Packing halls that ship boxed goods still stack many pallets by hand. A worker there lifts a 25 kg carton several times a minute and often has to reach down to floor level. These halls need a carton palletizing robot arm, delivered with its own stand and a carton gripper. It takes cartons from a conveyor and builds pallets around itself. Cartons stay upright and are only moved and turned about the vertical. Other grippers, some much heavier, will be hung on it later. The control cabinet is supplied separately and stands apart.

The hall is indoors, with cardboard dust and occasional drips. If power fails, the arm must stay where it is and the carton must not drop. Maintenance staff have ordinary hand tools and a small hall crane.

| Need | Target or limit |
|---|---|
| Load on the tool face, gripper included | 110 kg at 2.4 m from the turning axis |
| Cartons | 280–400 mm wide, 200–370 mm high, up to 25 kg |
| Lowest layer | on a pallet 150 mm high |
| Top of stack | 1.8 m above the floor |
| Tool axis while stacking | 1.2–1.6 m from the turning axis |
| Turning range | at least 280° |
| Rate | 400 cartons an hour |
| Gap left beside a carton already laid | 20 mm at most |
| Floor space of stand, with plug and cable | 1.4 × 0.95 m at most |
| Heaviest single lift at installation | 1.2 t |
| Tool face | ISO 9409-1-125-6-M10 |
| Supply | 400 V three-phase, 4.3 kW averaged over the cycle; air at 6 bar |
| Volume | 300 a year |
| Cost to make, without cabinet | about €22,000 |

# The design

## What the pallet asks of the arm

The payload weighs 1080 N. I put its centre 0.3 m below the tool face. For hard stops I take a power failure at speed. J2's brake then gives 40 N m × 162 = 6.5 kN m on about 410 kg m², rotor included, which stops the load at roughly 15 m/s², gravity left aside. At J3 the same brake would act on only about 300 kg m² and stop the load at 22 m/s². J3's motor therefore has a brake of 25 N m: 25 × 162 = 4.05 kN m stops the load at 14 m/s², and is 2.4 times the 1.7 kN m that J3 has to hold.

| Layout | Verdict |
|---|---|
| Gantry over the pallets | Its columns exceed the floor space |
| Six-axis arm | Two more drives, only to keep a carton level |
| Four axes with parallelograms | Chosen: rods keep the tool level |

The lower arm is 945 mm and the forearm 1025 mm. At their widest angle, 155°, they span 1923 mm. With 260 mm from waist to shoulder and 220 mm from wrist to tool axis, reach is 2403 mm.

## Standing it high enough

A gripped carton's bottom hangs 591 mm under the tool face. To bring in a 200 mm carton as the top layer of a 1.8 m stack, with 0.1 m to spare, the face must rise to 2.3 m. Bolted to the floor, the arms would have to span √(1809² + 720²) = 1947 mm, which is too far. On a 1100 mm pedestal the top layer needs J2 at −18 to 7° and the bottom layer about 80°, within −40 to 85°.

The pedestal's legs are 120 × 8 mm box. Even without rails they would sway 0.2 mm at J1's peak, under 1 mm at the tool.

## Level tool, light elbow

J3's motor and reducer weigh 69 kg. At the elbow they would add 69 × 9.81 × 0.94 = 640 N m to J2. They therefore sit at the shoulder, opposite J2's, and turn a 350 mm crank. A drive rod pushes the forearm's tail. At J3's peak, with the linkage folded to 25°, the rod carries 9.3 / (0.35 × sin 25°) = 63 kN. Its 44 mm shank buckles at about 340 kN.

Two tie rods and a rocker carry the turntable's level to the wrist. Braking puts 1.3 kN m on the wrist, so 1.3 / (0.32 × sin 20°) = 12 kN on the front rod.

The lower arm's hub rests on a trunnion of the crank through a spherical roller bearing, so both shoulder reducers share the tilting load.

## Four drives and what they turn

| Axis | Needs | Motor and reducer give |
|---|---|---|
| J1 | 1200 kg m² to 145°/s in 0.5 s: 6.1 kN m | 6.6 kN m peak |
| J2 | holds 260 kg × 9.81 × 0.94 + lower arm 0.45 = 2.85 kN m at 85° | 3.35 rated, 9.3 peak |
| J3 | holds 1.7 kN m | 3.35 rated, 9.3 peak |
| J4 | 10 kg m² to 400°/s in 0.2 s: 350 N m | 650 N m peak |

J2 manages without a balancer, with 15% in hand. The three large motors are of one size, which serves cost, and J1 and J2 can share a spare. J3's differs in its brake. J1's motor drives a hollow reducer through a gear pair, which leaves the waist's centre free for cables.

## When an axis overruns

Polyurethane blocks stop J2, J3 and the angle between the arms. The waist carries 3.8 kJ at full speed, too much for small buffers. Its 50 mm S355 pin bends instead: 66 kN × 58 mm absorbs that energy, and 66 kN × 0.268 m puts 17.7 kN m on the arm. That is at a yield of 355 MPa; the bar's highest must be agreed with its supplier, and the arm checked at it. A new pin is fed up through a well in the base.

## Holding a carton beside its neighbour

A 50 mm cylinder pulls 990 N at 6 bar. At friction 0.35 both sides hold 690 N, against 25 × (9.8 + 15) = 620 N in a stop. That is too close for dusty board, so six fingers swing underneath. They and their cylinder ride on the sliding jaw. The fixed jaw is a bare blade, 15 mm thick with its rubber, and goes next to the laid cartons.

The linings close from 422 to 272 mm. The piston rod floats in a cup, so the jaws' springing does not bend it.

## Shapes, materials and processes at 300 a year

Patterns for sand casting pay at this volume, and cores give closed, hollow arms. Aluminium arms of equal stiffness would need about 2.4 times the section and save only a tenth of the weight. The wrist is different: it is short, and each kilogram there costs J2 9 N m.

| Pieces | Material | Process and what it asks |
|---|---|---|
| Base | cast iron | sand-cast; 2° draft, 3 mm on machined faces |
| Turntable, arms, crank, rocker, rods | ductile iron | sand-cast; windows hold the arms' cores |
| Wrist housing, motor covers | A356 | sand-cast |
| Pivot shafts, rod pins, collars | 42CrMo4 | turned |
| Shoulder motor flanges, tool flange, trunnion, sleeves | C45 | turned |
| Waist gears | 16MnCr5 | hobbed, case-hardened, bore ground |
| Pedestal | S235 | sawn, cut, welded; seat milled afterwards |
| Brackets, covers of base | S235 | laser-cut, folded where needed |
| Gripper plates, beams | 6061-T6 | laser-cut or sawn, drilled |
| Fingers and shaft | stainless 304 | bent, turned, welded |
| Gaskets, linings | NBR | die-cut |

Motors, reducers, bearings, seals, rails, cylinders, valves and the rotary feed-through are bought.

## Cables through a turning waist

The harness rises through a 70 mm acetal liner. Over 0.37 m it twists 165° each way, or 446° per metre. Power cables are therefore stripped to their cores there, and air passes a rotary union. Split clamps and glands let the finished harness go in and out with its plugs on. Under the tool face the feed-through lets J4 turn ±300°.

## Building and servicing it

1. Weld and paint the pedestal, dowel and bolt the base on, then fit waist reducer and turntable.
2. Hang crank and lower arm between the cheeks. Slide both reducers in from outside.
3. Add forearm, rocker, wrist and rods. Forearm, rocker and rods come with their bearings fitted.
4. Bolt on the gripper, draw in the harness and set the zeros with gauge pins.

Four screws release the gripper, once its air hose and signal cable are undone. Two M24 eye bolts lift the arm separately from its pedestal. Ordinary keys and spanners fit the screws; the pivots' slotted nuts and pins also need hook and pin spanners, which must come with the robot.

## Check against the brief

| Target | Verdict |
|---|---|
| 2.4 m reach | Met: 2403 mm |
| 110 kg there | To be tested; holding torques suffice, reducers' peak limits need the supplier's word |
| Carton sizes | Widest and tallest met: 422 mm between open linings, 377 mm under the beams. Narrowest to be tested: 8 mm of stroke is left, and the jaws spring |
| 25 kg carton | To be tested |
| Pallet and stack heights | Met at 1.2 and 1.6 m: J3 at 11 to 102° of −20 to 120°, arms 62 to 91° apart of 30 to 155° |
| Turning range | Met: 330° |
| 400 an hour | To be tested; two swings 2.6 s, four lifts 2.8 s and gripping 1.6 s make 7.0 s, or 514 an hour |
| Gap | To be tested; the blade takes 15 mm, and leans out under grip. The beams spring apart by up to 1°; all on the fixed one, 351 × tan 1° = 6 mm would make 21. Its share must be worked out, and the beam stiffened if the lean passes 5 mm |
| Floor space | Met: 1.24 × 0.82 m |
| Lift | To be weighed; arm 925–1020 kg |
| Tool face | Met: six M10 on a 125 mm circle, 80 mm pilot, 10 mm dowel |
| Supply | 400 V and 6 bar met; 4.3 kW to be tested |
| Power failure | To be tested; J2's brake holds 6.5 against 2.85 kN m and J3's 4.05 against 1.7, valves keep their position |
| Dust and drips | To be tested; bearings have lip seals, the base's openings gaskets |
| Cost | Not costed, prices must still be gathered and summed against €22,000; four drives, three motors of one size, sand castings and a welded stand serve it |

Weak spots:
- The mass budget is 1380 kg, but the pieces may come to about 1480 kg. J2's holding torque must be reworked with weighed castings.
- The waist reducer's screw pattern and the wrist motor's 180 mm length await suppliers' drawings.
- The narrowest carton leaves 8 mm of clamping stroke, and the tallest 7 mm under the beams. If springing uses up the 8 mm, the sliding jaw needs a thicker lining.
- J3's weaker brake makes a second kind of large motor, which needs a spare of its own.
- When J2 and J3 brake together, the load can stop harder than the 15 m/s² used for rods, wrist and grip. With the arms square it is √(15² + 14²) = 21 m/s², or 770 N on a grip that holds 690. Before release rods, wrist and fingers must be recalculated for this, J2's brake weakened if they fall short, and these must stand a measured stop with both axes at speed.
- A waist overrun costs a stop pin.

design.py (build123d, millimetres) builds the pieces and their assembly, and ends with product, the parts list, where each made piece names the folder of its shop programs. Its other words: bodies: what moves as one, the first standing still; joins: how the copies of a body hold; joints: a tree, each at 0 in the pose drawn; flexible: thin and springy; stops: copies that meet at the end of a range; loops: pins that close a linkage; couples: gears, screws, belts and cables; order: each copy with the way it comes from, and how far; show: about six seconds of the product at work; stands: false if it is held, hung or bolted down; mounted: what a wall, door or bench holds; carries: the load of its use; yearly: how many are made in a year; spec: the ratings, loads, sizes and flows of such a product; drives: what moves each axis; tools: tool points with their payload; unit: two parts of one bought reducer or screw; harnesses: wires and cables with their ends, holds and runs, cut to length. Part 1 of 5:

FILE: design.py
"""Four-axis carton palletizer, 110 kg at 2.4 m, on its pedestal, with a side-clamp gripper.

Links are drawn in side view: x along the link, y across it, z along the pivots toward the robot's right.
"""

import math
from collections import namedtuple
from functools import cache

from build123d import *


J1, J2, J3, J4 = -78, 54, 50, -102
# The controller, and four buffers behind it, keep the angle between the arms within 30 to 155; each range stands alone here
J1_RANGE, J2_RANGE, J3_RANGE, J4_RANGE = (-165, 165), (-40, 85), (-20, 120), (-300, 300)

# Skeleton
WAIST_X = 135  # waist axis from the pedestal's middle
SHOULDER_OUT, SHOULDER_UP = 260, 742
LOWER_ARM, FOREARM = 945, 1025
HAND_OUT, HAND_DOWN = 220, 251
LIMB, FRONT_LIMB = 350, 320  # short sides of the parallelograms
TAIL_ANGLE, FRONT_ANGLE, REAR_ANGLE = 175, 40, 153  # the rear tie rod clears the J3 motor's flange while J2's buffers give way
FRONT_ROD_Z, REAR_ROD_Z, ROCKER_Z, ROCKER_HUB_Z = 170, 270, 220, 187
LUG = 40  # thickness of a lug that carries a tie rod

# Foundry and fits
DRAFT = 2
STOCK = 3  # on machined faces
LEAD_IN = 0.8
SLIP = 0.02  # off a shaft that slides into bearings
PILOT_PLAY = 0.04  # off a spigot
MILLED_PLAY = 0.15  # on a bore that is too large for the boring head and takes a bought spigot
CUP_PRESS = 0.04  # off the bore of a bearing's cup
# Screws are class 10.9 and go in with threadlocker, except those that carry an earth lug.
PITCH = {3: 0.5, 4: 0.7, 5: 0.8, 6: 1, 8: 1.25, 10: 1.5, 12: 1.75, 16: 2, 20: 2.5, 24: 3}
CLEAR = {3: 3.4, 4: 4.5, 5: 5.5, 6: 6.6, 8: 9, 10: 11, 12: 13.5, 16: 17.5, 20: 22, 24: 26}
HEAD = {3: 5.5, 4: 7, 5: 8.5, 6: 10, 8: 13, 10: 16, 12: 18, 16: 24}  # ISO 4762
HEX_KEY = {3: 2.5, 4: 3, 5: 4, 6: 5, 8: 6, 10: 8, 12: 10, 16: 14}
LOCATOR = (12, 40)  # dowels under the base and in the outputs of waist and shoulder
ZERO_PIN = 10  # at an axis's zero a gauge pin enters reamed holes in both its links, and the encoder is set
TOOLING_HOLE = 10  # castings are screwed to the machine's table through these

# Pedestal
STAND_L, STAND_W, STAND_H = 1060, 660, 1100
LEG, RAIL = 120, 80
LEG_WALL, RAIL_WALL = 8, 6
MID_RAIL_Z = 490
TOP_L, TOP_W, TOP_T, SEAT_W, SEAT_DEEP = 1200, 820, 30, 730, 1
FOOT, FOOT_T, ANCHOR_PITCH = 240, 15, 180
LEG_L = STAND_H + SEAT_DEEP - TOP_T - FOOT_T

# Base
BASE_HALF, BASE_SOLE, BASE_FOOT, BASE_TOP = 355, 5, 36, 215
BASE_BOLT_R, BASE_PAD_R = 385, 100
BOX_END, BOX_HALF, BOX_TOP, BASE_WALL = -655, 140, 205, 13
BASE_HAUNCH, BASE_DECK, BASE_RING_Z = 20, 26, 140  # the drum's wall swells into its top, from which the ring under the reducer hangs
HATCH_X, HATCH_Z, HATCH, HATCH_OPENING = -500, 112, 136, 92
PANEL_W, PANEL_H, PANEL_Z = 250, 176, 104
LID_X, LID, LID_OPENING = -546, (170, 208), (126, 164)  # over the board and its cell
GASKET_T, GASKET_SQUEEZED = 4, 3.2  # soft rubber against dust and drips
PANEL_OPENING = (206, 132)
TRAY_Z, TRAY_L, TRAY_W = 44, 303, 180
STOP_R, STOP_LUG, STOP_LUG_R, STOP_Z, WAIST_BUFFER = 268, 54, (236, 326), 240, (40, 12)
STOP_BEAM_Z = 166  # underside of the beam that carries the lug
DRAIN_ANGLE, DRAIN_Z, DRAIN_L = 101, 157, 160  # the waist reducer's grease drain

# Waist drive, heights above the base's underside
WAIST_SEAT, WAIST_FLANGE_TOP, WAIST_CASE_TOP, WAIST_FACE, WAIST_BOTTOM = 175, 205, 238, 245, 135
WAIST_FLANGE, WAIST_CASE, WAIST_CARRIER, WAIST_SLEEVE, WAIST_BORE = 440, 355, 330, 138, 96
WAIST_CASE_PCD, WAIST_CARRIER_PCD, WAIST_SLEEVE_PCD, WAIST_RING = 410, 290, 117, 262
# The output has a dowel, and four M16 on each of the carrier's three posts, which hold 23 kN m; the supplier's drawing has the last word on their angles
WAIST_POST_ANGLE, WAIST_BOLT_STEP = 109, 11
WAIST_RATIO = 35.6
MODULE, WHEEL_TEETH, PINION_TEETH, BACKLASH = 3, 78, 23, 0.15
GEAR_CENTRES = MODULE * (WHEEL_TEETH + PINION_TEETH) / 2
GEAR_Z, GEAR_W, GEAR_ROOM, GEAR_ROOF, PINION_ROOM = 256, 25, 248, 286, 82
DECK, BOLT_DECK, WAIST_MOTOR_Z, NECK_R = 300, 293, 325, 228
TUBE_D, TUBE_BORE, TUBE_FLANGE, TUBE_FLANGE_T, TUBE_PCD = 90, 80, 118, 6, 105
TUBE_RING, TUBE_RING_Z = 88, (149, 292)
LINER_BORE, LINER_FLANGE, LINER_LIP, LINER_PRESS = 70, 92, 6, 0.08  # keeps the harness off the tube's metal
HARNESS_CLAMP_Z, BRANCH_CLIP_Y = 480, 76
UNION_D, UNION_L, UNION_Y, UNION_Z = 15, 54, 23, 355  # the air hose's rotary union, beside the waist axis

# The waist's stop pin is soft, and stands in a socket that closes all round it. The drive's peak gives it 220 MPa. An overrun at full speed,
# 3.8 kJ, bends it by 58 mm at 66 kN, so that no more than 17.7 kN m reach the arm. It is then sawn off under the socket;
# a new one is let down into a well in the base, and pushed up when the socket has been swung over it
STOP_PIN_D, STOP_PIN_Z, STOP_SOCKET_D, STOP_SOCKET_Z, STOP_SCREW_AT = 50, (226, 440), 106, (350, 448), (0, 422)
STOP_PIN_PLAY, PIN_WELL_D, PIN_WELL_DEEP, PIN_WELL_ANGLE = 0.4, 54, 62, 70

# Shoulder; a cheek's sizes run outward from its reducer's output face
LEFT_FACE, RIGHT_FACE = -150, 100
CHEEK_R, CHEEK_IN, CHEEK_OUT = 195, 8, 105
RECESS = 4  # an output's pilot in its link
HUB_R, HUB_FLOOR, HUB_RIGHT = 140, -108, 50
CRANK_HUB_R, CRANK_BACK = 122, 58
# The lower arm's hub rests on a trunnion of the crank, so both reducers and both cheeks share what tilts the arm: with the load at
# full reach and J1 and J3 driving, neither main bearing takes more than 4.1 of the 9 kN m. The outer ring is free to slide
SUPPORT_BORE, SUPPORT_OUTER, SUPPORT_W, SUPPORT_Z, SUPPORT_PRESS = 55, 100, 31, 17, 0.02  # sealed spherical roller bearing, size 2211
SUPPORT_BOSS_R, SUPPORT_BOSS_Z = 68, 8
TRUNNION_FLANGE, TRUNNION_FLANGE_T, TRUNNION_PCD, TRUNNION_SHOULDER, TRUNNION_SEAT = 100, 12, 80, 64, 72
CIRCLIP_ROOT, CIRCLIP_T, CIRCLIP_GROOVE, CIRCLIP_LAND = 52, 2, 2.15, 5  # DIN 471, 55
# The arm, 1020 kg without its gripper, is lifted from a spreader by two M24 eye bolts, 1800 kg each, in pads over the drums' ribs.
# With J1 at 0, J2 at 2 and J3 at 57 its centre of gravity lies 270 under the line between them, and it hangs level.
# The pedestal is lifted alone, by eye bolts in its threads for the base
LIFT_X, LIFT_Z, LIFT_Y, LIFT_PAD, LIFT_THREAD = 185, 936, (190, -174), 60, (24, 41)
GLAND_AT, GLAND_FACE, GLAND_D, GLAND_PITCH = (-110, -262), 86, 76, 63
GLAND_HOLE = 48  # a motor's plug passes the gland's hole beside the encoder's cable
# Ears on both hubs meet polyurethane blocks on the wall between the cheeks, 205 below the axis. J2 has two each way:
# 1.8 MPa under the loaded arm, 5.8 at the drive's peak, 1.2 kJ at half their height. J3 has one each way
Buffer = namedtuple("Buffer", "length width high pitch floor screw")
ARM_BUFFER, LINK_BUFFER = Buffer(100, 40, 50, 50, 8, (8, 20)), Buffer(110, 45, 30, 60, 3, (6, 12))
WALL_T, WALL_TOP, WALL_BACK, WALL_WINDOW = 50, -146, -62, (90, 42)
BUFFER_DOWN, BUFFER_ROWS, OVERTRAVEL = 205, (-130, -88, 80), 1
ARM_EARS, CRANK_EARS = (LEFT_FACE, -68), (62, 97)
ZERO_R, ARM_ZERO, CRANK_ZERO = 166, 43, 186  # where the zero holes pass the cheeks
COVER_WALL, COVER_FLANGE_T = 4, 6
COVER_SLOT, SOCKET_OUT = 38, 14  # the motor's sockets stand out through a slot, which also lets the air in
# The forearm's back enters a hollow in the rear edge of the wrist motor's cover when J3 runs onto its buffer
HOLLOW_SLANT, HOLLOW_FLOOR, HOLLOW_HALF, HOLLOW_R = 40, 172, 50, 22

# Arms: x, front, rear, left, right, corner radius
LOWER_ROWS = [(0, -125, 125, -142, 42, 30), (120, -118, 116, -138, 41, 30), (240, -108, 92, -124, 53, 30),
              (360, -100, 78, -108, 78, 30), (480, -94, 78, -100, 96, 30), (600, -90, 77, -99, 100, 30),
              (720, -86, 76, -99, 100, 30), (835, -81, 76, -100, 100, 30), (945, -75, 75, -100, 100, 30)]
LOWER_WALL, LOWER_PARTING = 13, -20
EAR_R, EAR_IN, EAR_OUT = 90, 71, 108
EAR_ROOT_R = 40  # where the ears run into the box
LOWER_WINDOW = (550, 0, 190, 54)  # x, y, length, width
# Two pairs of blocks on the lower arm's back limit the angle between the arms: one meets a flat on the crank, one the heels of the forearm's tail.
# At half their height either pair has taken 0.7 kJ; J3 at full speed brings 0.66 with its load and its rotor
LINK_STOPS = [(225, 96, -5, -11), (654, 85, 0, -6)]  # x, y, z, slant
LINK_STOP_ANGLES, LINK_PADS, LINK_WALL = (29.5, 155.5), [(114, 98), (158, 114)], 24
LINK_BLOCKS = [[(0, s * 24.5, 0) for s in (-1, 1)], [(s * 54.5, 0, 90) for s in (-1, 1)]]  # across the arm, along it, heading
HEEL_L, HEEL_T, HEEL_HALF = 114, 20, 78
TAIL_WEB = [(-364, -24, 6), (-240, 14, 6), (-250, 42, 6), (-372, 4, 6)]  # carries the heels
# x, underside, top, half width, corner radius
FORE_ROWS = [(-345, -6, 68, 56, 22), (-225, 2, 132, 58, 24), (-110, -2, 180, 60, 26), (0, -8, 198, 61, 26),
             (130, 22, 196, 61, 26), (270, 48, 185, 59, 26), (420, 50, 168, 56, 25), (570, 38, 149, 53, 24),
             (720, 19, 126, 50, 23), (870, -7, 98, 47, 22), (950, -23, 77, 46, 22), (1025, -40, 46, 45, 22)]
FORE_WALL = 10
# The wall swells where the cables' openings break the box: the underside's and the right side's thickness at these rows
FORE_UNDER_WALL, FORE_RIGHT_WALL = {130: 20, 270: 20, 420: 15, 570: 15}, {420: 18, 570: 20, 720: 14}
FORE_WINDOWS = [(20, 130, 56, 38, 0), (636, 84, 116, 36, -8), (880, 44, 100, 32, -11)]  # x, y, length, width, slant
FORE_CABLE_WINDOW = (525, 98, 190, 54, -7)  # on the right
FORE_MOUTH_X, FORE_MOUTH_HALF, FORE_MOUTH_R = (86, 270), 24, 22  # the cables' way in through the underside
FORE_PLUG_AT, FORE_PLUG_SLANT, FORE_PLUG_D = (786, 115), -11, 32  # closes an inspection hole in the back
ELBOW_HUB_R, NOSE_R = 68, 57
FORK_R, FORK_IN, FORK_OUT = 46, 33, 62
EYE_R, TIE_ROD_D, DRIVE_ROD_D = 38, 36, 44  # the eyes seat in V-blocks

# Wrist
WRIST_EAR_R, WRIST_EAR_IN, WRIST_LEFT, WRIST_RIGHT = 54, 57, -96, 122
WRIST_PLATE = (98, 118)
BOWL_FLOOR, BOWL_RIM, BOWL_R = 58, 186, 116
TOOL_FACE = 30  # the J4 output above the flange's face
FLANGE_D, FLANGE_H = 192, 54
ISO_PCD, ISO_PILOT, ISO_RIM, ISO_DOWEL = 125, 80, 160, 10  # ISO 9409-1-125-6-M10
MAST_T, MAST_TOP, MAST_CLAMPS, MAST_FOOT_CLAMP = 12, 455, (115, 265), (345, 30)
STAY_BEND_X, STAY_ANGLE, STAY_CLAMP = 278, 45, (130, -226)

# Gripper, for cartons 280 to 400 wide, 200 to 370 high and up to 25 kg; sizes from the tool flange's face
# The fixed jaw is a bare blade, which goes next to the cartons already laid; the sliding jaw carries the fingers.
SWIVEL_H, SWIVEL_D, SWIVEL_CORE, SWIVEL_RING = 80, 186, 150, (-58, -6)
PLATE_X, PLATE_Y, PLATE_T = 190, (-217, 235), 12
ADAPTER, ADAPTER_PITCH = (230, 170), (200, 120)
DOWEL_SLOT = (ISO_DOWEL + 2, ISO_DOWEL + 0.04)  # one dowel places the gripper's plate; the other only clocks it, in a slot
PLATE_TOP = -SWIVEL_H - PLATE_T
PLATE_UNDER = PLATE_TOP - PLATE_T
GUIDE_X, GUIDE_Y, GUIDE_L, GUIDE_H, GUIDE_PITCH = 160, -40, 330, 30, 60
BEAM_W, BEAM_H, BEAM_T, BEAM_L = 100, 80, 12, 400  # the webs end 377 above the fingers, clear of the highest carton
BEAM_TOP = PLATE_UNDER - GUIDE_H
SLIDING_Y, FIXED_Y, CARRIAGE_IN = -207, 225, 60  # the jaws' inner faces; a carriage's middle from there. The linings close from 422 to 272
JAW_L, JAW_H, JAW_T, JAW_TOP = 460, 340, 10, -145
LINING_H, LINING_T = 240, 5
RAM_Z, RAM_STROKE, RAM_BODY, RAM_BOLTS = -181, 150, 256, 46.5  # ISO 15552, bore 50
# The grip springs the two beams apart by up to a degree. So the piston rod floats in a cup on the sliding jaw: it pulls through a ball washer,
# whose seat slides 4 each way on a PTFE-faced washer, and its two nuts are locked on each other with the stack just free
CUP_D, CUP_BORE, CUP_L, CUP_FLOOR, ROD_THREAD, ROD_PLAY = 82, 46, 24, 8, 42, 0.1
THRUST_WASHER, THRUST_SUNK, BALL_SEAT, BALL_WASHER, BALL_R = (26, 44, 1.5), 1, (19, 44, 7), (17, 30, 9), 22  # bore, outside, top; DIN 6319 G and C
FINGER_Y, FINGER_Z, FINGER_SHAFT_D, FINGER_JOURNAL = 34 - SLIDING_Y, -462, 25, 16
# Swung in, the fingers carry the carton's bottom 591 under the flange; parked
FINGERS, FINGER_PITCH, FINGER_D, FINGER_OUT, FINGER_L, FINGER_BEND = 6, 66, 12, 135, 118, 22
BAR_T, BAR_W, BLOCK_X, BLOCK_L = 20, 40, 205, 82
LEVER_X, LEVER_T, LEVER_THROW, PUSHER_STROKE, PUSHER_PIVOT_Z = 80, 10, 40, 80, -160
GRIPPER_CLIPS = [(-126, -170, 90), (-178, -140, -90)]  # x, y, heading
VALVE_AT = (-115, 178)
SENSOR_X, SENSOR_D, SENSOR_Z = -75, 18, (-18, 38)  # looks down through the fixed beam at the carton's top

# Bought drives
Motor = namedtuple("Motor", "square corner plate body length pilot pcd bolt shaft stub key draw ring cover")
MAIN_MOTOR = Motor(180, 228, 18, 156, 255, 114.3, 200, 12, 35, 60, (10, 8, 40), 8, 128, 262)
HAND_MOTOR = Motor(130, 165, 12, 112, 180, 110, 145, 8, 22, 45, (6, 6, 28), 6, 119, 204)
Reducer = namedtuple("Reducer", "body flange seat back spigot carrier tail length pcd bolts bolt out_pcd out_bolts out_bolt bore motor_face ratio")
MAIN_REDUCER = Reducer(252, 295, 60, 90, 236, 222, 210, 131, 274, 24, 12, 176, 18, 16, 54, 165, 162)
HAND_REDUCER = Reducer(145, 190, 52, 68, 145, 124, 118, 80, 172, 8, 8, 98, 8, 8, 38, 98, 57)
# A shoulder reducer's screws clamp bare faces against its 18.6 kN m in an emergency stop:
# the case's 24 M12 with 60 kN each hold 23 kN m, the output's 18 M16 with 112 kN each hold 20.8.
MAIN_FLANGE_RIM, MAIN_FLANGE_NOSE, FLANGE_WASHER_T = 120, 252, 2
HAND_PLUG_ANGLE, HAND_PLUG_Z = 11, 81
CORD, GROOVE_DEEP, GROOVE_W = 3, 2.3, 4  # O-rings

# Pivots: two taper roller bearings back to back, a sleeve, two collars and two lip seals
# land and spacer are the bearing's abutments, in the hub and on the shaft, which leave its cage free
Pivot = namedtuple("Pivot", "bore outer wide cup land spacer collar seal half")
ELBOW_PIVOT = Pivot(70, 100, 20, 16, 93, 77, 80, 10, 66)  # 32914
WRIST_PIVOT = Pivot(50, 80, 20, 15.5, 73, 57, 60, 8, 52)  # 32010, also in the rocker
ROD_PIVOT = Pivot(30, 55, 17, 13, 49, 36, 40, 7, 28)  # 32006
CAGE_ROOM, SLEEVE_PLAY, PIN_HEAD = 6, 1, 56
Nut = namedtuple("Nut", "thread pitch outer high")
KM13, KM9 = Nut(65, 2, 85, 12), Nut(45, 1.5, 65, 10)  # DIN 981

# Split cable clamps, DIN 3015
Clamp = namedtuple("Clamp", "bore span high")
TRUNK_CLAMP, WAIST_CLAMP, ARM_CLAMP, HOSE_CLAMP = Clamp(25, 52, 54), Clamp(30, 52, 54), Clamp(18, 33, 36), Clamp(25, 40, 42)
CLIP_REACH, CLIP_T = 15, 2  # P-clips

# Encoder board
BOARD_L, BOARD_W, BOARD_T, BOARD_HOLES, BOARD_X, STANDOFF = 90, 140, 1.6, (80, 130), -95, 10
CELL_AT, CELL_HOLDER_HOLES = (-22, 16), (10.4, 27.4)
BRAKE_HEADER_AT, BRAKE_HEADER_PEGS = (36, -32), [(4.32, -2.15), (4.32, -6.85)]  # Micro-Fit 2 x 4

LEAN = math.tan(math.radians(DRAFT))
ON_FLOOR = (Align.CENTER, Align.CENTER, Align.MIN)


# ---------------------------------------------------------------- modelling features

def polar(r, angle):
    return r * math.cos(math.radians(angle)), r * math.sin(math.radians(angle))


def circle_of(d, count, start=0):
    return [polar(d / 2, start + 360 * k / count) for k in range(count)]


def grid(dx, dy, x=0, y=0):
    """The corners of a rectangle; two points if one side is nothing."""
    return sorted({(x + i * dx / 2, y + j * dy / 2) for i in (-1, 1) for j in (-1, 1)})


def above(z, frame=Plane.XY):
    """A face that looks up the frame's z."""
    return frame.offset(z)


def below(z, frame=Plane.XY):
    """A face that looks down the frame's z: its y runs the other way."""
    return Plane(frame.offset(z).origin, frame.x_dir, -frame.z_dir)


def flipped(spots):
    return [(x, -y) for x, y in spots]


def rounded(corners):
    """A face through corners (x, y) or (x, y, radius)."""
    points, ends, edges = [Vector(c[0], c[1]) for c in corners], [], []
    for k, (p, c) in enumerate(zip(points, corners)):
        u, v = (points[k - 1] - p).normalized(), (points[(k + 1) % len(points)] - p).normalized()
        r, half = c[2] if len(c) > 2 else 0, math.radians(u.get_angle(v)) / 2
        ends.append((p + u * r / math.tan(half), p + (u + v).normalized() * (r / math.sin(half) - r), p + v * r / math.tan(half)) if r else (p,))
    for k, arc in enumerate(ends):
        edges.append(Edge.make_line(ends[k - 1][-1], arc[0]))
        if len(arc) > 1:
            edges.append(Edge.make_three_point_arc(*arc))
    return Face(Wire(edges))


def belt(circles, grow=0):
    """The outline that runs anticlockwise round circles (x, y, r); a negative r is a hollow."""
    circles = [(Vector(x, y), r + grow) for x, y, r in circles]
    pairs = list(zip(circles, circles[1:] + circles[:1]))
    normals = [math.degrees(math.atan2((q - p).Y, (q - p).X) - math.acos((r - s) / (q - p).length)) for (p, r), (q, s) in pairs]
    edges = []
    for k, ((p, r), (q, s)) in enumerate(pairs):
        sweep = (normals[k] - normals[k - 1]) % 360 - (360 if r < 0 else 0)
        edges.append(Edge.make_three_point_arc(*[p + Vector(polar(r, normals[k - 1] + sweep * t)) for t in (0, 0.5, 1)]))
        edges.append(Edge.make_line(p + Vector(polar(r, normals[k])), q + Vector(polar(s, normals[k]))))
    return Wire(edges)


def slab(circles, z0, z1, parting, edge=0, grow=0, lean=LEAN):
    """A cast plate round the circles, widest at the parting, with rounded rims."""
    levels = sorted({z0, min(max(parting, z0), z1), z1})
    solid = Solid.make_loft([Pos(0, 0, z) * belt(circles, grow - lean * abs(z - parting)) for z in levels], ruled=True)
    rims = solid.edges().group_by(Axis.Z)
    return solid.fillet(edge, rims[0] + rims[-1]) if edge else solid


def spun(profile):
    """A body of revolution about z through (r, z) or (r, z, radius)."""
    return Solid.revolve(Plane.XZ * rounded(profile), 360, Axis.Z)


def boss(at, r, z0, z1, parting, edge=5, seam=0):
    """A round cast boss, widest where it is nearest the parting."""
    mid = min(max(parting, z0), z1)
    waist = [(r, mid)] if z0 < mid < z1 else []
    return Pos(*at) * Rot(0, 0, seam) * spun([(0, z0), (r - LEAN * (mid - z0), z0, edge), *waist, (r - LEAN * (z1 - mid), z1, edge), (0, z1)])


def beam(rows, parting):
    """A smooth cast box along x through rows (x, y0, y1, z0, z1, corner radius)."""
    wires = []
    for x, y0, y1, z0, z1, r in rows:
        low, high = LEAN * (parting - z0), LEAN * (z1 - parting)
        section = rounded([(y0, parting), (y0 + low, z0, r), (y1 - low, z0, r), (y1, parting), (y1 - high, z1, r), (y0 + high, z1, r)])
        wires.append(Plane.YZ.offset(x) * section.outer_wire())
    return Solid.make_loft(wires)


def oval(x, y, length, width, slant=0):
    dx, dy = polar((length - width) / 2, slant)
    return [(x - dx, y - dy, width / 2), (x + dx, y + dy, width / 2)]


def oblong(x0, x1, y0, y1, r):
    return [(x0 + r, y0 + r, r), (x1 - r, y0 + r, r), (x1 - r, y1 - r, r), (x0 + r, y1 - r, r)]


def block(x0, x1, y0, y1, z0, z1):
    return Solid.make_box(x1 - x0, y1 - y0, z1 - z0, Plane((x0, y0, z0)))


def rod(d, z0, z1, at=(0, 0)):
    return Solid.make_cylinder(d / 2, z1 - z0, Plane((*at, z0)))


def blended(body, other, radius):
    """Two cast bodies run together with a fillet."""
    whole = body + other
    return whole.fillet(radius, new_edges(body, other, combined=whole))


# Holes and seats stand on a face whose z points out of the metal.
Holes = namedtuple("Holes", "name face spots d depth through pitch sink reamed", defaults=(True, 0, None, False))
# A seat with "behind" is finished from the far side, through a bore of that size, in line with its mate.
Seat = namedtuple("Seat", "name face at d depth cored fit back behind", defaults=(0, 0, False, False, 0))


def tapped(name, face, spots, d, depth, through=False, pitch=None):
    return Holes(name, face, spots, d, depth, through, pitch or PITCH[d])


def drill_size(h):
    return round((h.d - h.pitch) * 20) / 20 if h.pitch else h.d - 0.3 * h.reamed


def drill_depth(h):
    """How deep the drill's full diameter goes."""
    return h.depth + (0.8 if h.through else 0.1 if h.reamed else 2 * h.pitch)


def drill(*tables):
    """Cuts the holes from the piece being built."""
    tools = []
    for h in tables:
        r, core, deep = h.d / 2, drill_size(h) / 2, drill_depth(h)
        mouth = [(h.sink[0] / 2, STOCK), (h.sink[0] / 2, -h.sink[1]), (r, -h.sink[1])] if h.sink else [(r, STOCK)]
        step = [(r, -h.depth), (core, -h.depth)] if core < r else []
        end = [(r, -deep), (0, -deep)] if h.through else [*step, (core, -deep), (0, -deep - core * math.tan(math.radians(31)))]
        tool = spun([(0, STOCK), *mouth, *end])
        tools += [h.face.location * Pos(*spot) * tool for spot in h.spots]
    add(tools, mode=Mode.SUBTRACT)


def machine(*seats):
    """Cuts round faces, recesses and bores from the piece being built; a fit gets its lead-in."""
    for s in seats:
        r, top = s.d / 2, 2 * STOCK
        mouth = [(r + LEAD_IN, top), (r + LEAD_IN, 0), (r, -LEAD_IN)] if s.fit else [(r, top)]
        add(s.face.location * Pos(*s.at) * spun([(0, top), *mouth, (r, -s.depth), (0, -s.depth)]), mode=Mode.SUBTRACT)


def stack(p):
    """Half the width of a pivot over its collars."""
    return p.half + 2


def shoulder(p):
    """Half the distance between a pivot's bearings."""
    return stack(p) - (p.seal + 3) - p.wide


def hub_seats(name, p, at, r, z=0):
    """Both faces and both bearing seats of a pivot's hub, and the land between the seats."""
    seats = []
    for face, spot, behind in ((above(z + p.half), at, 0), (below(z - p.half), flipped([at])[0], p.land)):
        seats.append(Seat(f"{name} face", face, spot, 2 * r + 2, cored=p.outer - 20))
        seats.append(Seat(f"{name} bearing seat", face, spot, p.outer - CUP_PRESS, p.half - shoulder(p), p.outer - 16, True, behind=behind))
    return seats + [Seat(f"{name} land", above(z + shoulder(p)), at, p.land, 2 * shoulder(p) + 1, p.outer - 16)]


def fork_seats(name, p, at, r, left, right, cored=True):
    """A fork: the shaft's thick end slides in the right ear and clamps the bearings against the left one."""
    under = flipped([at])[0]
    return [Seat(f"{name} right face", above(right), at, 2 * r + 2, cored=(p.bore - 16) * cored),
            Seat(f"{name} right bore", above(right), at, p.collar, right - stack(p), (p.bore - 8) * cored, True),
            Seat(f"{name} left face", below(left), under, 2 * r + 2, cored=(p.bore - 16) * cored),
            Seat(f"{name} left bore", below(left), under, p.bore, -left - stack(p) + STOCK, (p.bore - 8) * cored, True, behind=p.collar),
            Seat(f"{name} thrust pad", above(-stack(p)), at, p.collar + 6, cored=p.bore, back=True)]


def dowel_holes(face, spots, depth=LOCATOR[1] / 2 + 1, through=False):
    return Holes("dowels", face, spots, LOCATOR[0], depth, through, reamed=True)


def zero_hole(face, at, depth, through=False):
    return Holes("zero hole", face, [at], ZERO_PIN, depth, through, reamed=True)


def thrust_pad(p, at):
    return rod(p.collar + 4, -stack(p) - 8, -stack(p) + 2, at)


def core_pin(at, d, z0, z1, parting):
    """The core of a bore, with its prints."""
    return boss(at, d / 2, z0 - 25, z1 + 25, parting, 0)


def clamp_spots(c, at, heading):
    dx, dy = polar(c.span / 2, heading + 90)
    return [(at[0] - dx, at[1] - dy), (at[0] + dx, at[1] + dy)]


TAIL, FRONT_PIN, REAR_PIN = polar(LIMB, TAIL_ANGLE), polar(FRONT_LIMB, FRONT_ANGLE), polar(LIMB, REAR_ANGLE)
ORIGIN = (0, 0)


# ---------------------------------------------------------------- base

PANEL_FACE = Plane((BOX_END, 0, PANEL_Z), (0, -1, 0), (-1, 0, 0))
HATCH_FACE = Plane((HATCH_X, -BOX_HALF - 3, HATCH_Z), (1, 0, 0), (0, -1, 0))
STOP_FACES = [Plane((-STOP_R, s * STOP_LUG / 2, STOP_Z), (1, 0, 0), (0, s, 0)) for s in (-1, 1)]
WAIST_ZERO = Plane((0, 0, STOP_Z + 14), (0, 0, 1), (-1, 0, 0))
DRAIN_FACE = Plane((*polar(WAIST_CASE / 2, DRAIN_ANGLE), DRAIN_Z), (0, 0, 1), (*polar(1, DRAIN_ANGLE), 0))
BASE_EARTH_FACE = Plane((HATCH_X, BOX_HALF - 28, HATCH_Z + 34), (1, 0, 0), (0, -1, 0))  # opposite the hatch
BASE_DOWELS, PIN_WELL_AT = circle_of(806, 2, 50), polar(STOP_R, PIN_WELL_ANGLE)
BASE_BOLTS = [polar(BASE_BOLT_R, a + b) for a in (45, 135, 225, 315) for b in (-10, 0, 10)]
BASE_PADS = circle_of(2 * BASE_BOLT_R, 4, 45)
PANEL_SCREWS = grid(PANEL_W - 22, PANEL_H - 22) + grid(0, PANEL_H - 22)
HATCH_SCREWS = grid(HATCH - 22, HATCH - 22)
LID_FACE, LID_SCREWS = Plane((LID_X, 0, BOX_TOP)), grid(LID[0] - 22, LID[1] - 22) + grid(LID[0] - 22, 0)
WAIST_CASE_BOLTS = circle_of(WAIST_CASE_PCD, 16)
BASE_SEATS = [*[Seat("foot pad", below(0), at, 2 * BASE_PAD_R + 6) for at in BASE_PADS],
              Seat("reducer flange seat", above(BASE_TOP), ORIGIN, WAIST_FLANGE + 4, BASE_TOP - WAIST_SEAT, WAIST_CASE - 8),
              Seat("reducer pilot", above(WAIST_SEAT), ORIGIN, WAIST_CASE + MILLED_PLAY, 36, WAIST_CASE - 8, True),
              Seat("stop pin well", above(BASE_TOP), PIN_WELL_AT, PIN_WELL_D, PIN_WELL_DEEP),
              *[Seat("bolt seat", above(BASE_FOOT - 2), at, 48) for at in BASE_BOLTS]]
BASE_HOLES = [Holes("foot bolts", above(BASE_FOOT - 2), BASE_BOLTS, CLEAR[24], BASE_FOOT - 2),
              tapped("reducer screws", above(WAIST_SEAT), WAIST_CASE_BOLTS, 12, 24),
              dowel_holes(above(BASE_FOOT), BASE_DOWELS, BASE_FOOT, True),
              zero_hole(above(STOP_LUG_R[1], WAIST_ZERO), ORIGIN, STOP_LUG_R[1] - STOP_LUG_R[0], True),
              Holes("way for the drain pipe", above(142, DRAIN_FACE), [ORIGIN], 15, 143)]
BASE_JIG = [Holes("tooling holes", above(BASE_FOOT), grid(280, 668), TOOLING_HOLE, BASE_FOOT),
            tapped("connector plate screws", PANEL_FACE, PANEL_SCREWS, 6, 14),
            tapped("hatch screws", HATCH_FACE, HATCH_SCREWS, 6, 14),
            tapped("lid screws", LID_FACE, LID_SCREWS, 6, 11),
            tapped("earth stud", BASE_EARTH_FACE, [ORIGIN], 6, 12),
            *[tapped("buffer stud", face, [ORIGIN], 10, 15) for face in STOP_FACES]]


@cache
def base_skin():
    h = BASE_HALF
    foot = slab(oblong(-h, h, -h, h, 130), -20, BASE_FOOT, BASE_SOLE - 25, 8, 25 * LEAN)
    drum = Rot(0, 0, 180) * spun([(0, 0), (326, 0), (318, 160, 45), (286, BASE_TOP, 20), (0, BASE_TOP)])
    with BuildPart() as skin:
        add(blended(foot, drum, 10))
        add(slab(oblong(BOX_END + 2, -240, -BOX_HALF, BOX_HALF, 22), -20, BOX_TOP, -20, 12))
        split(bisect_by=Plane.XY.offset(BASE_SOLE))
        for k, at in enumerate(BASE_PADS):
            add(slab(oval(*at, 2 * BASE_PAD_R, 60, 135 + 90 * k), -STOCK, BASE_SOLE + 1, BASE_SOLE + 1))
    return skin.part


@cache
def base_room():
    w = BASE_WALL
    with BuildPart() as room:
        add(spun([(0, -40), (292, -40), (294, BASE_SOLE), (294, 24, 6), (325 - w, 42, 10), (318 - BASE_HAUNCH, 150, 80),
                  (282, BASE_TOP - BASE_DECK, 20), (238, BASE_TOP - BASE_DECK, 12), (235, BASE_RING_Z, 12), (WAIST_CASE / 2 - 4, BASE_RING_Z),
                  (WAIST_CASE / 2 - 4, WAIST_SEAT + STOCK), (WAIST_FLANGE / 2 - 1, WAIST_SEAT + STOCK), (WAIST_FLANGE / 2 - 4, 255), (0, 255)]))
        add(slab(oblong(BOX_END + 24, -280, 21 - BOX_HALF, BOX_HALF - 21, 14), BASE_SOLE + w, BOX_TOP - w - 6, BASE_SOLE, 6, lean=0.01))
        add(slab(oblong(-STOP_LUG_R[1] - 6, -226, -BOX_HALF + 12, BOX_HALF - 12, 12), STOP_BEAM_Z, BASE_TOP - 2, BASE_TOP, 6), mode=Mode.SUBTRACT)  # beam under the stop
        add(BASE_EARTH_FACE * slab(oblong(-14, 14, -14, 50, 10), -14, 0, -14), mode=Mode.SUBTRACT)
        add(PANEL_FACE * slab(oblong(*[s * v / 2 for v in PANEL_OPENING for s in (-1, 1)], 10), -40, 10, 0, lean=0))
        add(LID_FACE * slab(oblong(*[s * v / 2 for v in LID_OPENING for s in (-1, 1)], 10), -30, 30, -30))
        add(HATCH_FACE * slab(oblong(*[s * HATCH_OPENING / 2 for s in (-1, 1, -1, 1)], 10), -40, 10, 0, lean=0))
    return room.part


def base_pads():
    """Square faces that cores form: connector plate, hatch and waist stop."""
    return [PANEL_FACE * slab(oblong(-PANEL_W / 2, PANEL_W / 2, -PANEL_H / 2, PANEL_H / 2, 10), -22, 0, 0, lean=0),
            HATCH_FACE * slab(oblong(-HATCH / 2, HATCH / 2, -HATCH / 2, HATCH / 2, 10), -18, 0, 0, lean=0),
            STOP_FACES[0] * slab(oblong(STOP_R - STOP_LUG_R[1], STOP_R - STOP_LUG_R[0], -50, 26, 5), -STOP_LUG, 0, 0, lean=0)]


def make_base():
    with BuildPart() as base:
        add(base_skin())
        add(base_pads())
        add(base_room(), mode=Mode.SUBTRACT)
        machine(*BASE_SEATS)
        drill(*BASE_HOLES, *BASE_JIG)
    return base.part


# ---------------------------------------------------------------- turntable

SIDE = Plane((SHOULDER_OUT, 0, SHOULDER_UP), (1, 0, 0), (0, -1, 0))
LEFT_CHEEK = Plane(SIDE.offset(LEFT_FACE).origin, (-1, 0, 0), (0, 1, 0))
RIGHT_CHEEK = SIDE.offset(RIGHT_FACE)
CHEEKS = ((LEFT_CHEEK, -1), (RIGHT_CHEEK, 1))  # each with the way that its x runs
# Height under the shoulder, rear, front, outer face on the left and on the right
LEG_ROWS = [(-455, -300, -160, 52, 84), (-365, -302, -45, 78, 94), (-275, -296, 50, 92, 98), (-185, -272, 118, 98, 99),
            (-95, -228, 158, 99, 99), (0, -170, 170, 99, 99)]
LEG_PARTING, POCKET_DEEP = 32, 66
ROOT_POCKET = [(-248, -398, 26), (-150, -398, 26), (-130, -300, 26), (-236, -300, 26)]
FRONT_POCKET = [(46, -226, 20), (84, -200, 20), (46, -212, 20)]
LEG_POCKET = [(-254, -328, 24), (-98, -328, 26), (-46, -270, 20), (-46, -222, 20), (0, 0, -204), (-208, -125, 18), (-250, -270, 24)]
CHEEK_RIBS = [(ARM_ZERO, 18), (115, 18), (CRANK_ZERO, 18), (270, 32), (309, 18), (356, 18)]  # middle and width in degrees
CHEEK_TOOLING = [polar(170, a) for a in (20, 60, 98, 132, 168, 218, 245, 293, 333)]  # between the ribs
HORN = [(*REAR_PIN, 38), (-330, -80, -90), (-170, -150, 50), (-20, 125, 55)]
CROSS_WALL = [(-WALL_T / 2, WALL_TOP, 6), (-WALL_T / 2, -275, 60), (WALL_BACK + 6, -346), (-96, -346), (-96, -384, 6), (-44, -384, 20), (WALL_T / 2, -290, 60), (WALL_T / 2, WALL_TOP, 6)]
# With the wall tying both legs together, J1's peak torque gives under 80 MPa at the drums and the stop pin under 210, in iron that yields at 320.
WALL_FACES = [Plane((SHOULDER_OUT + s * WALL_T / 2, 0, SHOULDER_UP - BUFFER_DOWN), (0, 0, s), (s, 0, 0)) for s in (1, -1)]
STOP_SCREW_FACE = Plane.YZ.offset(STOP_R + STOP_SOCKET_D / 2 + 1)
PINION_AT = (-GEAR_CENTRES, 0)
WAIST_CARRIER_BOLTS = [spot for k in range(4) for spot in circle_of(WAIST_CARRIER_PCD, 3, WAIST_POST_ANGLE + WAIST_BOLT_STEP * (k - 1.5))]
WAIST_DOWEL = polar(WAIST_CARRIER_PCD / 2, WAIST_POST_ANGLE - 60)
LIFT_SPOTS = [(LIFT_X, y) for y in LIFT_Y]
WAIST_MOTOR_BOLTS = [(x - GEAR_CENTRES, y) for x, y in circle_of(MAIN_MOTOR.pcd, 4, 45)]
TUBE_SCREWS = circle_of(TUBE_PCD, 4, 45)
WAIST_PLUGS = [(96, 0), (20, -80)]  # filler and vent
BRACKET_AT = (4, 94)
BRACKET_SCREWS, GLAND_SCREWS = grid(0, 30, *BRACKET_AT), grid(GLAND_PITCH, 0)


def gland_face(face, way):
    return Plane(face.location * Pos(way * GLAND_AT[0], GLAND_AT[1], GLAND_FACE))


def cheek_seats(face, way):
    g = MAIN_REDUCER
    return [Seat("reducer flange seat", above(CHEEK_OUT, face), ORIGIN, g.flange + 2, CHEEK_OUT - g.seat, g.body - 8),
            Seat("reducer pilot", above(g.seat, face), ORIGIN, g.body + MILLED_PLAY, g.seat - CHEEK_IN + 1, g.body - 8, True)]


def cheek_holes(face, way):
    g = MAIN_REDUCER
    return [tapped("reducer screws", above(g.seat, face), circle_of(g.pcd, g.bolts, 180 / g.bolts), g.bolt, 24),
            Holes("gland hole", gland_face(face, way), [ORIGIN], GLAND_HOLE, GLAND_FACE - POCKET_DEEP),
            tapped("gland screws", gland_face(face, way), GLAND_SCREWS, 6, 12)]


TURNTABLE_SEATS = [Seat("face over the case", below(WAIST_FACE - RECESS), ORIGIN, WAIST_CASE + 7, cored=GEAR_ROOM - 10),
                   Seat("carrier pilot", below(WAIST_FACE - RECESS), ORIGIN, WAIST_CARRIER + MILLED_PLAY, RECESS, GEAR_ROOM - 10, True),
                   Seat("gear room", below(WAIST_FACE), ORIGIN, GEAR_ROOM, GEAR_ROOF - WAIST_FACE, TUBE_D - 10),
                   Seat("motor seat", above(WAIST_MOTOR_Z), PINION_AT, 246, cored=PINION_ROOM - 2 * STOCK),
                   Seat("pinion room", above(WAIST_MOTOR_Z), PINION_AT, PINION_ROOM, WAIST_MOTOR_Z - GEAR_Z + 5),
                   Seat("motor pilot", above(WAIST_MOTOR_Z), PINION_AT, MAIN_MOTOR.pilot, 8, PINION_ROOM, True),
                   Seat("tube seat", above(DECK), ORIGIN, TUBE_FLANGE + 2, 0, TUBE_D - 10),
                   Seat("tube bore", above(DECK), ORIGIN, TUBE_D, DECK - GEAR_ROOF + 1, TUBE_D - 10, True),
                   Seat("bracket seat", above(DECK), BRACKET_AT, 86),
                   *[Seat("plug seat", above(DECK), at, 22) for at in WAIST_PLUGS],
                   *[seat for cheek in CHEEKS for seat in cheek_seats(*cheek)],
                   Seat("horn face", above(ROCKER_Z + LUG / 2, SIDE), REAR_PIN, 72),
                   Seat("horn bore", above(ROCKER_Z + LUG / 2, SIDE), REAR_PIN, ROD_PIVOT.bore, LUG + 4, 0, True),
                   Seat("horn nut seat", below(ROCKER_Z - LUG / 2, SIDE), flipped([REAR_PIN])[0], 46, cored=ROD_PIVOT.bore, back=True)]
LIFT_SEATS = [Seat("eye bolt seat", above(LIFT_Z), at, 1.5 * LIFT_PAD) for at in LIFT_SPOTS]
TURNTABLE_HOLES = [Holes("carrier screws", above(WAIST_MOTOR_Z), WAIST_CARRIER_BOLTS, CLEAR[16], WAIST_MOTOR_Z - WAIST_FACE, sink=(26, WAIST_MOTOR_Z - BOLT_DECK)),
                   dowel_holes(below(WAIST_FACE), flipped([WAIST_DOWEL])),
                   tapped("eye bolts", above(LIFT_Z), LIFT_SPOTS, *LIFT_THREAD),
                   tapped("motor screws", above(WAIST_MOTOR_Z), WAIST_MOTOR_BOLTS, 12, 25),
                   tapped("tube screws", above(DECK), TUBE_SCREWS, 6, 8),
                   tapped("bracket screws", above(DECK), BRACKET_SCREWS, 6, 8),
                   tapped("grease plugs", above(DECK), WAIST_PLUGS, 10, DECK - GEAR_ROOF, True, 1),
                   Holes("stop pin socket", below(STOP_SOCKET_Z[0]), [(STOP_R, 0)], STOP_PIN_D, STOP_PIN_Z[1] - STOP_SOCKET_Z[0] + 1, False),
                   Holes("stop pin screw", STOP_SCREW_FACE, [STOP_SCREW_AT], CLEAR[8], (STOP_SOCKET_D - STOP_PIN_D) / 2 + 2),
                   zero_hole(above(NECK_R, WAIST_ZERO), ORIGIN, 16),
                   *[zero_hole(above(CHEEK_OUT, face), (way * x, y), CHEEK_OUT - CHEEK_IN, True)
                     for (face, way), (x, y) in zip(CHEEKS, (polar(ZERO_R, ARM_ZERO), polar(ZERO_R, CRANK_ZERO)))],
                   *[holes for cheek in CHEEKS for holes in cheek_holes(*cheek)]]
TURNTABLE_JIG = [Holes("tooling holes", above(BOLT_DECK + STOCK), [polar(191, a) for a in (8, 40, 125, 138, 222, 235, 332, 352)], 8, 58),
                 *[Holes("tooling holes", above(CHEEK_OUT, face), [(way * x, y) for x, y in CHEEK_TOOLING], 8, 20) for face, way in CHEEKS],
                 *[tapped("buffer screws", face, [spot for z in BUFFER_ROWS for spot in grid(ARM_BUFFER.pitch, 0, 0, z)], 8, 16) for face in WALL_FACES]]


def cheek_body(way):
    """Drum, lifting pad and leg of one cheek, with a cast flat for the gland, in that cheek's frame."""
    rows = [(y, *sorted((-way * rear, -way * front)), CHEEK_IN + 3, outer[way > 0], 18) for y, rear, front, *outer in LEG_ROWS]
    x, top = way * (LIFT_X - SHOULDER_OUT), LIFT_Z + STOCK + 1.5 - SHOULDER_UP
    pad = slab(oblong(x - LIFT_PAD / 2, x + LIFT_PAD / 2, top - 50, top - 2, 3), CHEEK_IN + 2, CHEEK_OUT - 1.5, LEG_PARTING, 2, 2)
    flat = boss((way * GLAND_AT[0], GLAND_AT[1]), GLAND_D / 2 + 5, GLAND_FACE, CHEEK_OUT, CHEEK_OUT, 3)
    return boss(ORIGIN, CHEEK_R, CHEEK_IN, CHEEK_OUT, LEG_PARTING, 16, 90) + [Rot(0, 0, 90) * beam(rows, LEG_PARTING) - flat, pad]


def neck_dish():
    """The hollow of the neck above the deck."""
    dish = spun([(0, DECK + STOCK), (124, DECK + STOCK), (131, BOLT_DECK + STOCK), (202, BOLT_DECK + STOCK, 8), (228, 403), (0, 415)])
    return dish.split(Plane.YZ.offset(SHOULDER_OUT + WALL_BACK), Keep.BOTTOM)


@cache
def turntable_neck():
    return Rot(0, 0, 180) * spun([(0, 226), (NECK_R, 234, 6), (NECK_R, 320, 90), (250, 400, 8), (0, 410)])


@cache
def turntable_top():
    """All that stands on the neck."""
    with BuildPart() as top:
        add([face * cheek_body(way) for face, way in CHEEKS])
        add(Solid.extrude(SIDE.offset(LEFT_FACE - 30) * rounded(CROSS_WALL), SIDE.z_dir * (RIGHT_FACE - LEFT_FACE + 60)) - neck_dish())  # ties the legs together
        add(Plane.YZ.offset(SHOULDER_OUT) * slab(oval(0, HARNESS_CLAMP_Z, *WALL_WINDOW), -40, 40, 40), mode=Mode.SUBTRACT)  # to the harness clamp's screws
        add([face * slab(oblong(-WALL_T / 2, WALL_T / 2, WALL_TOP - 32, WALL_TOP, 10), -1, CHEEK_IN + 5, -1, grow=-1, lean=-1) for face, _ in CHEEKS])  # the wall flares into the drums
        add(SIDE * slab(HORN, 162, 202, 174, 10))
        add(SIDE * boss(REAR_PIN, 34, 185, ROCKER_Z + LUG / 2 + STOCK, 0, 2))
    return top.part


def turntable_pads():
    """The waist motor's pad, and the stop pin's socket with the pad for its screw."""
    return [slab(oblong(-GEAR_CENTRES - 94, -GEAR_CENTRES + 90, -94, 94, 32), 272, WAIST_MOTOR_Z + STOCK, 272, 2, lean=0),
            slab([(STOP_R, 0, STOP_SOCKET_D / 2), (232, 50, 10), (232, -50, 10)], *STOP_SOCKET_Z, STOP_SOCKET_Z[0], 6, lean=0),
            STOP_SCREW_FACE * boss(STOP_SCREW_AT, 12, -8, 0, -8, 1)]


@cache
def turntable_rooms():
    g, rooms, under = MAIN_REDUCER, [], WAIST_FACE - RECESS - STOCK
    section = Plane.XZ * rounded([(150, 0), (182, 0), (180, CHEEK_OUT - 18, 8), (161, CHEEK_OUT - 18, 8), (160, 52), (150, 42)])
    for face, way in CHEEKS:
        for (first, wide), (second, next_wide) in zip(CHEEK_RIBS, CHEEK_RIBS[1:] + CHEEK_RIBS[:1]):
            a, b = first + wide / 2, second - next_wide / 2
            rooms.append(face * (Rot(0, 0, a if way > 0 else 180 - b) * Solid.revolve(section, (b - a) % 360, Axis.Z)))
        rooms.append(face * spun([(0, 0), (g.body / 2 - 4, 0), (g.body / 2 - 4, g.seat + STOCK), (g.flange / 2 - 2, g.seat + STOCK), (g.flange / 2 - 5, 140), (0, 140)]))
    for outline, deep in ((LEG_POCKET, POCKET_DEEP), (ROOT_POCKET, 44), (FRONT_POCKET, POCKET_DEEP)):
        rooms += [SIDE * slab(outline, LEFT_FACE - deep, LEFT_FACE + 10, 0, 10), SIDE * slab(outline, RIGHT_FACE - 10, RIGHT_FACE + deep, 0, 10)]
    rooms.append(SIDE * boss(REAR_PIN, 26, 150, ROCKER_Z - LUG / 2 - STOCK, 0, 0))
    rooms.append(spun([(0, 180), (NECK_R - 16, 188), (NECK_R - 16, under, 3), (GEAR_ROOM / 2 - 5, under), (GEAR_ROOM / 2 - 5, GEAR_ROOF - STOCK),
                       (TUBE_D / 2 - 5, GEAR_ROOF - STOCK), (TUBE_D / 2 - 5, 320), (0, 320)]))
    return rooms


def motor_notch():
    return Plane.YZ * slab(oblong(-128, 168, DECK + 8, 480, 14), -265, -120, -120, lean=0)


def make_turntable():
    with BuildPart() as turntable:
        add(turntable_neck())
        add([neck_dish(), motor_notch()], mode=Mode.SUBTRACT)
        add(turntable_top())
        add(turntable_pads())
        add(turntable_rooms(), mode=Mode.SUBTRACT)
        machine(*TURNTABLE_SEATS, *LIFT_SEATS)
        drill(*TURNTABLE_HOLES, *TURNTABLE_JIG)
    return turntable.part


# ---------------------------------------------------------------- lower arm and crank

ELBOW_AT, NOSE_AT, CRANK_PIN = (LOWER_ARM, 0), (FOREARM, 0), (LIMB, 0)
OUTPUT_BOLTS = circle_of(MAIN_REDUCER.out_pcd, MAIN_REDUCER.out_bolts, 15)
OUTPUT_DOWEL = polar(64, 5)
# Two cable clamps and an earth stud stand on a pad inside the arm, and are reached through its window
LOWER_CLAMPS, LOWER_EARTH_AT, LOWER_PAD_Z = [(490, 0), (610, 0)], (565, 19), 76
LINK_FACES = [Plane(tuple(at), (0, 0, 1), (*polar(1, 90 + slant), 0)) for *at, slant in LINK_STOPS]
LINK_SEATS = [Plane(face.location * Pos(x, y) * Rot(0, 0, turn)) for face, pair in zip(LINK_FACES, LINK_BLOCKS) for x, y, turn in pair]
# The tops of the blocks, as the crank and the forearm meet them
CRANK_FLAT = Rot(0, 0, 180 - TAIL_ANGLE - LINK_STOP_ANGLES[0]) * above(LINK_BUFFER.high, LINK_FACES[0]).location * Plane.YZ.location
HEEL_FLAT = Rot(0, 0, 180 - LINK_STOP_ANGLES[1]) * Pos(-LOWER_ARM, 0) * above(LINK_BUFFER.high, LINK_FACES[1]).location * Plane.YZ.location

LOWER_SEATS = [Seat("hub face", below(LEFT_FACE - RECESS), ORIGIN, 2 * HUB_R),
               Seat("carrier pilot", below(LEFT_FACE - RECESS), ORIGIN, MAIN_REDUCER.carrier + MILLED_PLAY, RECESS, 0, True),
               Seat("support bearing seat", above(HUB_RIGHT), ORIGIN, SUPPORT_OUTER, HUB_RIGHT - SUPPORT_BOSS_Z + 1, SUPPORT_OUTER - 10, True),
               *fork_seats("elbow", ELBOW_PIVOT, ELBOW_AT, EAR_R, -EAR_OUT, EAR_OUT)]
LOWER_HOLES = [tapped("carrier screws", below(LEFT_FACE), OUTPUT_BOLTS, 16, 31), dowel_holes(below(LEFT_FACE), [OUTPUT_DOWEL]),
               zero_hole(below(LEFT_FACE), polar(ZERO_R, 90 - ARM_ZERO), 16)]
LOWER_JIG = [*[Holes("tooling holes", face, grid(520, 70, 470), TOOLING_HOLE, depth) for face, depth in ((above(102), 80), (below(-132), 70))],
             tapped("cable clamps and earth stud", below(LOWER_PAD_Z), flipped([LOWER_EARTH_AT] + [s for at in LOWER_CLAMPS for s in clamp_spots(ARM_CLAMP, at, 0)]), 6, 12),
             *[tapped("buffer screws", face, grid(LINK_BUFFER.pitch, 0), 6, 12) for face in LINK_SEATS]]


def stop_ear(side, angle, *heel):
    """The outline of an ear whose flank lies flat on the front (1) or rear (-1) buffers when its link is just past this angle."""
    r, flank, tip = 12, WALL_T / 2 + ARM_BUFFER.high, -BUFFER_DOWN - ARM_BUFFER.length / 2
    corners = [Vector(side * x, y).rotate(Axis.Z, side * OVERTRAVEL - angle) for x, y in ((flank + r, -60), (flank + r, tip + r), *heel)]
    return [(p.X, p.Y, r) for p in corners][::side]


ARM_EAR_OUTLINES = [stop_ear(-1, 90 - J2_RANGE[0], (142, -120), (116, 10)), stop_ear(1, 90 - J2_RANGE[1], (170, -76))]
CRANK_EAR_OUTLINES = [stop_ear(-1, TAIL_ANGLE - J3_RANGE[0], (150, -130)), stop_ear(1, TAIL_ANGLE - J3_RANGE[1], (146, -110), (98, 20))]


@cache
def lower_arm_skin():
    with BuildPart() as skin:
        add(beam(LOWER_ROWS, LOWER_PARTING))
        add(boss(ORIGIN, HUB_R, LEFT_FACE - RECESS - STOCK, HUB_RIGHT, LOWER_PARTING, 4, 180))
        add([slab(ear, *ARM_EARS, ARM_EARS[1], 4, grow=1.4) for ear in ARM_EAR_OUTLINES])
        add(boss(ELBOW_AT, EAR_R, -EAR_OUT - STOCK, EAR_OUT + STOCK, LOWER_PARTING, 8))
    return skin.part


def lower_arm_pads():
    """Flats for the link buffers, which cores form, and the thicker wall under them."""
    return [face * slab(oblong(*[s * v / 2 for v in size for s in (-1, 1)], 6), -LINK_WALL, 0, 0, lean=0) for face, size in zip(LINK_FACES, LINK_PADS)]


@cache
def lower_arm_room():
    w, mid = LOWER_WALL, LOWER_PARTING
    rows = [(x, y0 + w, y1 - w, z0 + w, z1 - w, r - 10) for x, y0, y1, z0, z1, r in LOWER_ROWS[:-2]] + [(850, -67, 44, -48, 64, 20)]  # thicker toward the left ear, which takes the thrust
    with BuildPart() as room:
        add(beam(rows, mid))
        add(boss(ORIGIN, HUB_R - 16, HUB_FLOOR, HUB_RIGHT - 15, mid, 3, 180))
        add(rod(2 * HUB_R - 20, LEFT_FACE, HUB_FLOOR), mode=Mode.SUBTRACT)
        add(slab(oblong(LOWER_CLAMPS[0][0] - 22, LOWER_CLAMPS[1][0] + 22, -32, 32, 10), LOWER_PAD_Z, 96, 96, 3), mode=Mode.SUBTRACT)
        add(slab([(-165, -150, 25), (-53, -150, 25), (24, 150, 25), (-165, 150, 25)], ARM_EARS[1] + 4, 26, mid, 8))  # mouth for the cables and the drive rod
        add([boss(ORIGIN, SUPPORT_BOSS_R, SUPPORT_BOSS_Z, HUB_RIGHT, HUB_RIGHT, 6), *lower_arm_pads()], mode=Mode.SUBTRACT)
        add(boss(ORIGIN, SUPPORT_OUTER / 2 - 2, mid, HUB_RIGHT + 30, mid, 0))
        add(slab(oval(*LOWER_WINDOW), -135, -60, -100 + 40, grow=40 * LEAN))
        add(slab([(884, -100, 45), (1035, -100, 45), (1035, 100, 45), (790, 100, 45)], -EAR_IN, EAR_IN, mid, EAR_ROOT_R))  # fork
        add(thrust_pad(ELBOW_PIVOT, ELBOW_AT), mode=Mode.SUBTRACT)
        add(core_pin(ELBOW_AT, ELBOW_PIVOT.bore - 2, -EAR_OUT, EAR_OUT, mid))
    return room.part


def make_lower_arm():
    with BuildPart() as arm:
        add(lower_arm_skin())
        add(lower_arm_pads())
        add(lower_arm_room(), mode=Mode.SUBTRACT)
        machine(*LOWER_SEATS)
        drill(*LOWER_HOLES, *LOWER_JIG)
    return arm.part


CRANK_PARTING, CRANK_FRONT = 78, 98
CRANK_WEB = [(0, 0, 108), (215, -150, -150), (*CRANK_PIN, FORK_R), (300, 56, 42), (150, 62, 52)]
CRANK_NECK = [(-FORK_OUT + 2, 240, 28), (36, 240, 31), (52, 236, 35), (CRANK_BACK + 4, 224, 46), (CRANK_PARTING, 224, 46)]  # z, x, radius
TRUNNION_SCREWS = circle_of(TRUNNION_PCD, 8)
CRANK_SEATS = [Seat("trunnion seat", below(CRANK_BACK), ORIGIN, TRUNNION_FLANGE, TRUNNION_SEAT - CRANK_BACK, 0, True),
               Seat("hub face", above(RIGHT_FACE + RECESS), ORIGIN, 2 * CRANK_HUB_R + 2),
               Seat("carrier pilot", above(RIGHT_FACE + RECESS), ORIGIN, MAIN_REDUCER.carrier + MILLED_PLAY, RECESS, 0, True),
               Seat("room for the pin's head", above(CRANK_FRONT), CRANK_PIN, PIN_HEAD + 4, CRANK_FRONT - FORK_OUT),
               *fork_seats("rod fork", ROD_PIVOT, CRANK_PIN, FORK_R - 10, -FORK_OUT, FORK_OUT, cored=False)[1:]]
CRANK_HOLES = [tapped("carrier screws", above(RIGHT_FACE), OUTPUT_BOLTS, 16, 31), dowel_holes(above(RIGHT_FACE), [OUTPUT_DOWEL]),
               tapped("trunnion screws", below(TRUNNION_SEAT), TRUNNION_SCREWS, 8, 16),
               zero_hole(above(CRANK_FRONT), polar(ZERO_R, CRANK_ZERO - TAIL_ANGLE), 16)]
CRANK_TOOLING = [(-100, -195), (-50, -160), (0, -160), (155, 140), (155, 165), (155, 190)]  # in the stop ears, so that the web stays whole
CRANK_JIG = [Holes("tooling holes", above(CRANK_FRONT), CRANK_TOOLING, TOOLING_HOLE, 38)]


def crank_head():
    """The forked end reaches across to the arm's middle; its neck flares into the web, and has a flat for the link buffers."""
    sections = [Pos(0, 0, z) * belt([(*CRANK_PIN, FORK_R - 5 + LEAN * z), (300, 56, 36 + LEAN * z), (x, 62, r)]) for z, x, r in CRANK_NECK]
    head = Solid.make_loft(sections, ruled=True)
    flat = slab(oblong(-90, LINK_PADS[0][1] / 2 + 8, -60, 2, 10), -80, LINK_PADS[0][0] / 2 + 3, -80, 4, lean=0.02)
    return head.fillet(6, head.edges().group_by(Axis.Z)[0]) - CRANK_FLAT * flat


@cache
def crank_skin():
    with BuildPart() as skin:
        add(boss(ORIGIN, CRANK_HUB_R, CRANK_BACK, RIGHT_FACE + RECESS + STOCK, CRANK_PARTING, 2, 180))
        add(slab(CRANK_WEB, CRANK_BACK + 3, CRANK_FRONT, CRANK_PARTING, 2))
        add([slab(ear, *CRANK_EARS, CRANK_PARTING, 3) for ear in CRANK_EAR_OUTLINES])
        add([crank_head(), boss(CRANK_PIN, FORK_R - 16, -FORK_OUT - STOCK, 0, 0, 2)])
    return skin.part


@cache
def crank_slot():
    with BuildPart() as slot:
        add(slab([(*CRANK_PIN, EYE_R + 8), (270, -40, 27), (330, -70, 20), (420, -20, 20)], -FORK_IN, FORK_IN, 0, 3))
        add(slab(oblong(LIMB - 24, LIMB + 70, -20, 100, 8), -FORK_IN, FORK_IN, 0, 3))
        add(thrust_pad(ROD_PIVOT, CRANK_PIN), mode=Mode.SUBTRACT)
    return slot.part


def make_crank():
    with BuildPart() as crank:
        add(crank_skin())
        add(crank_slot(), mode=Mode.SUBTRACT)
        machine(*CRANK_SEATS)
        drill(*CRANK_HOLES, *CRANK_JIG)
    return crank.part


# ---------------------------------------------------------------- forearm, rocker and rods

INNER_CLAMP_AT, INNER_CLAMP_Z, OUTER_CLAMP_AT, OUTER_CLAMP_Z, FORE_SLANT = (470, 105), -38, (765, 40), 52, -7
FORE_EARTH_AT = (548, 80)
FORE_PLUG_FACE = Plane((*FORE_PLUG_AT, 0), (0, 0, 1), (*polar(1, 90 + FORE_PLUG_SLANT), 0))
FORE_SEATS = [*hub_seats("elbow", ELBOW_PIVOT, ORIGIN, ELBOW_HUB_R), *hub_seats("wrist", WRIST_PIVOT, NOSE_AT, NOSE_R),
              *fork_seats("tail", ROD_PIVOT, TAIL, PIN_HEAD / 2 + 1, -FORK_OUT, FORK_OUT)]
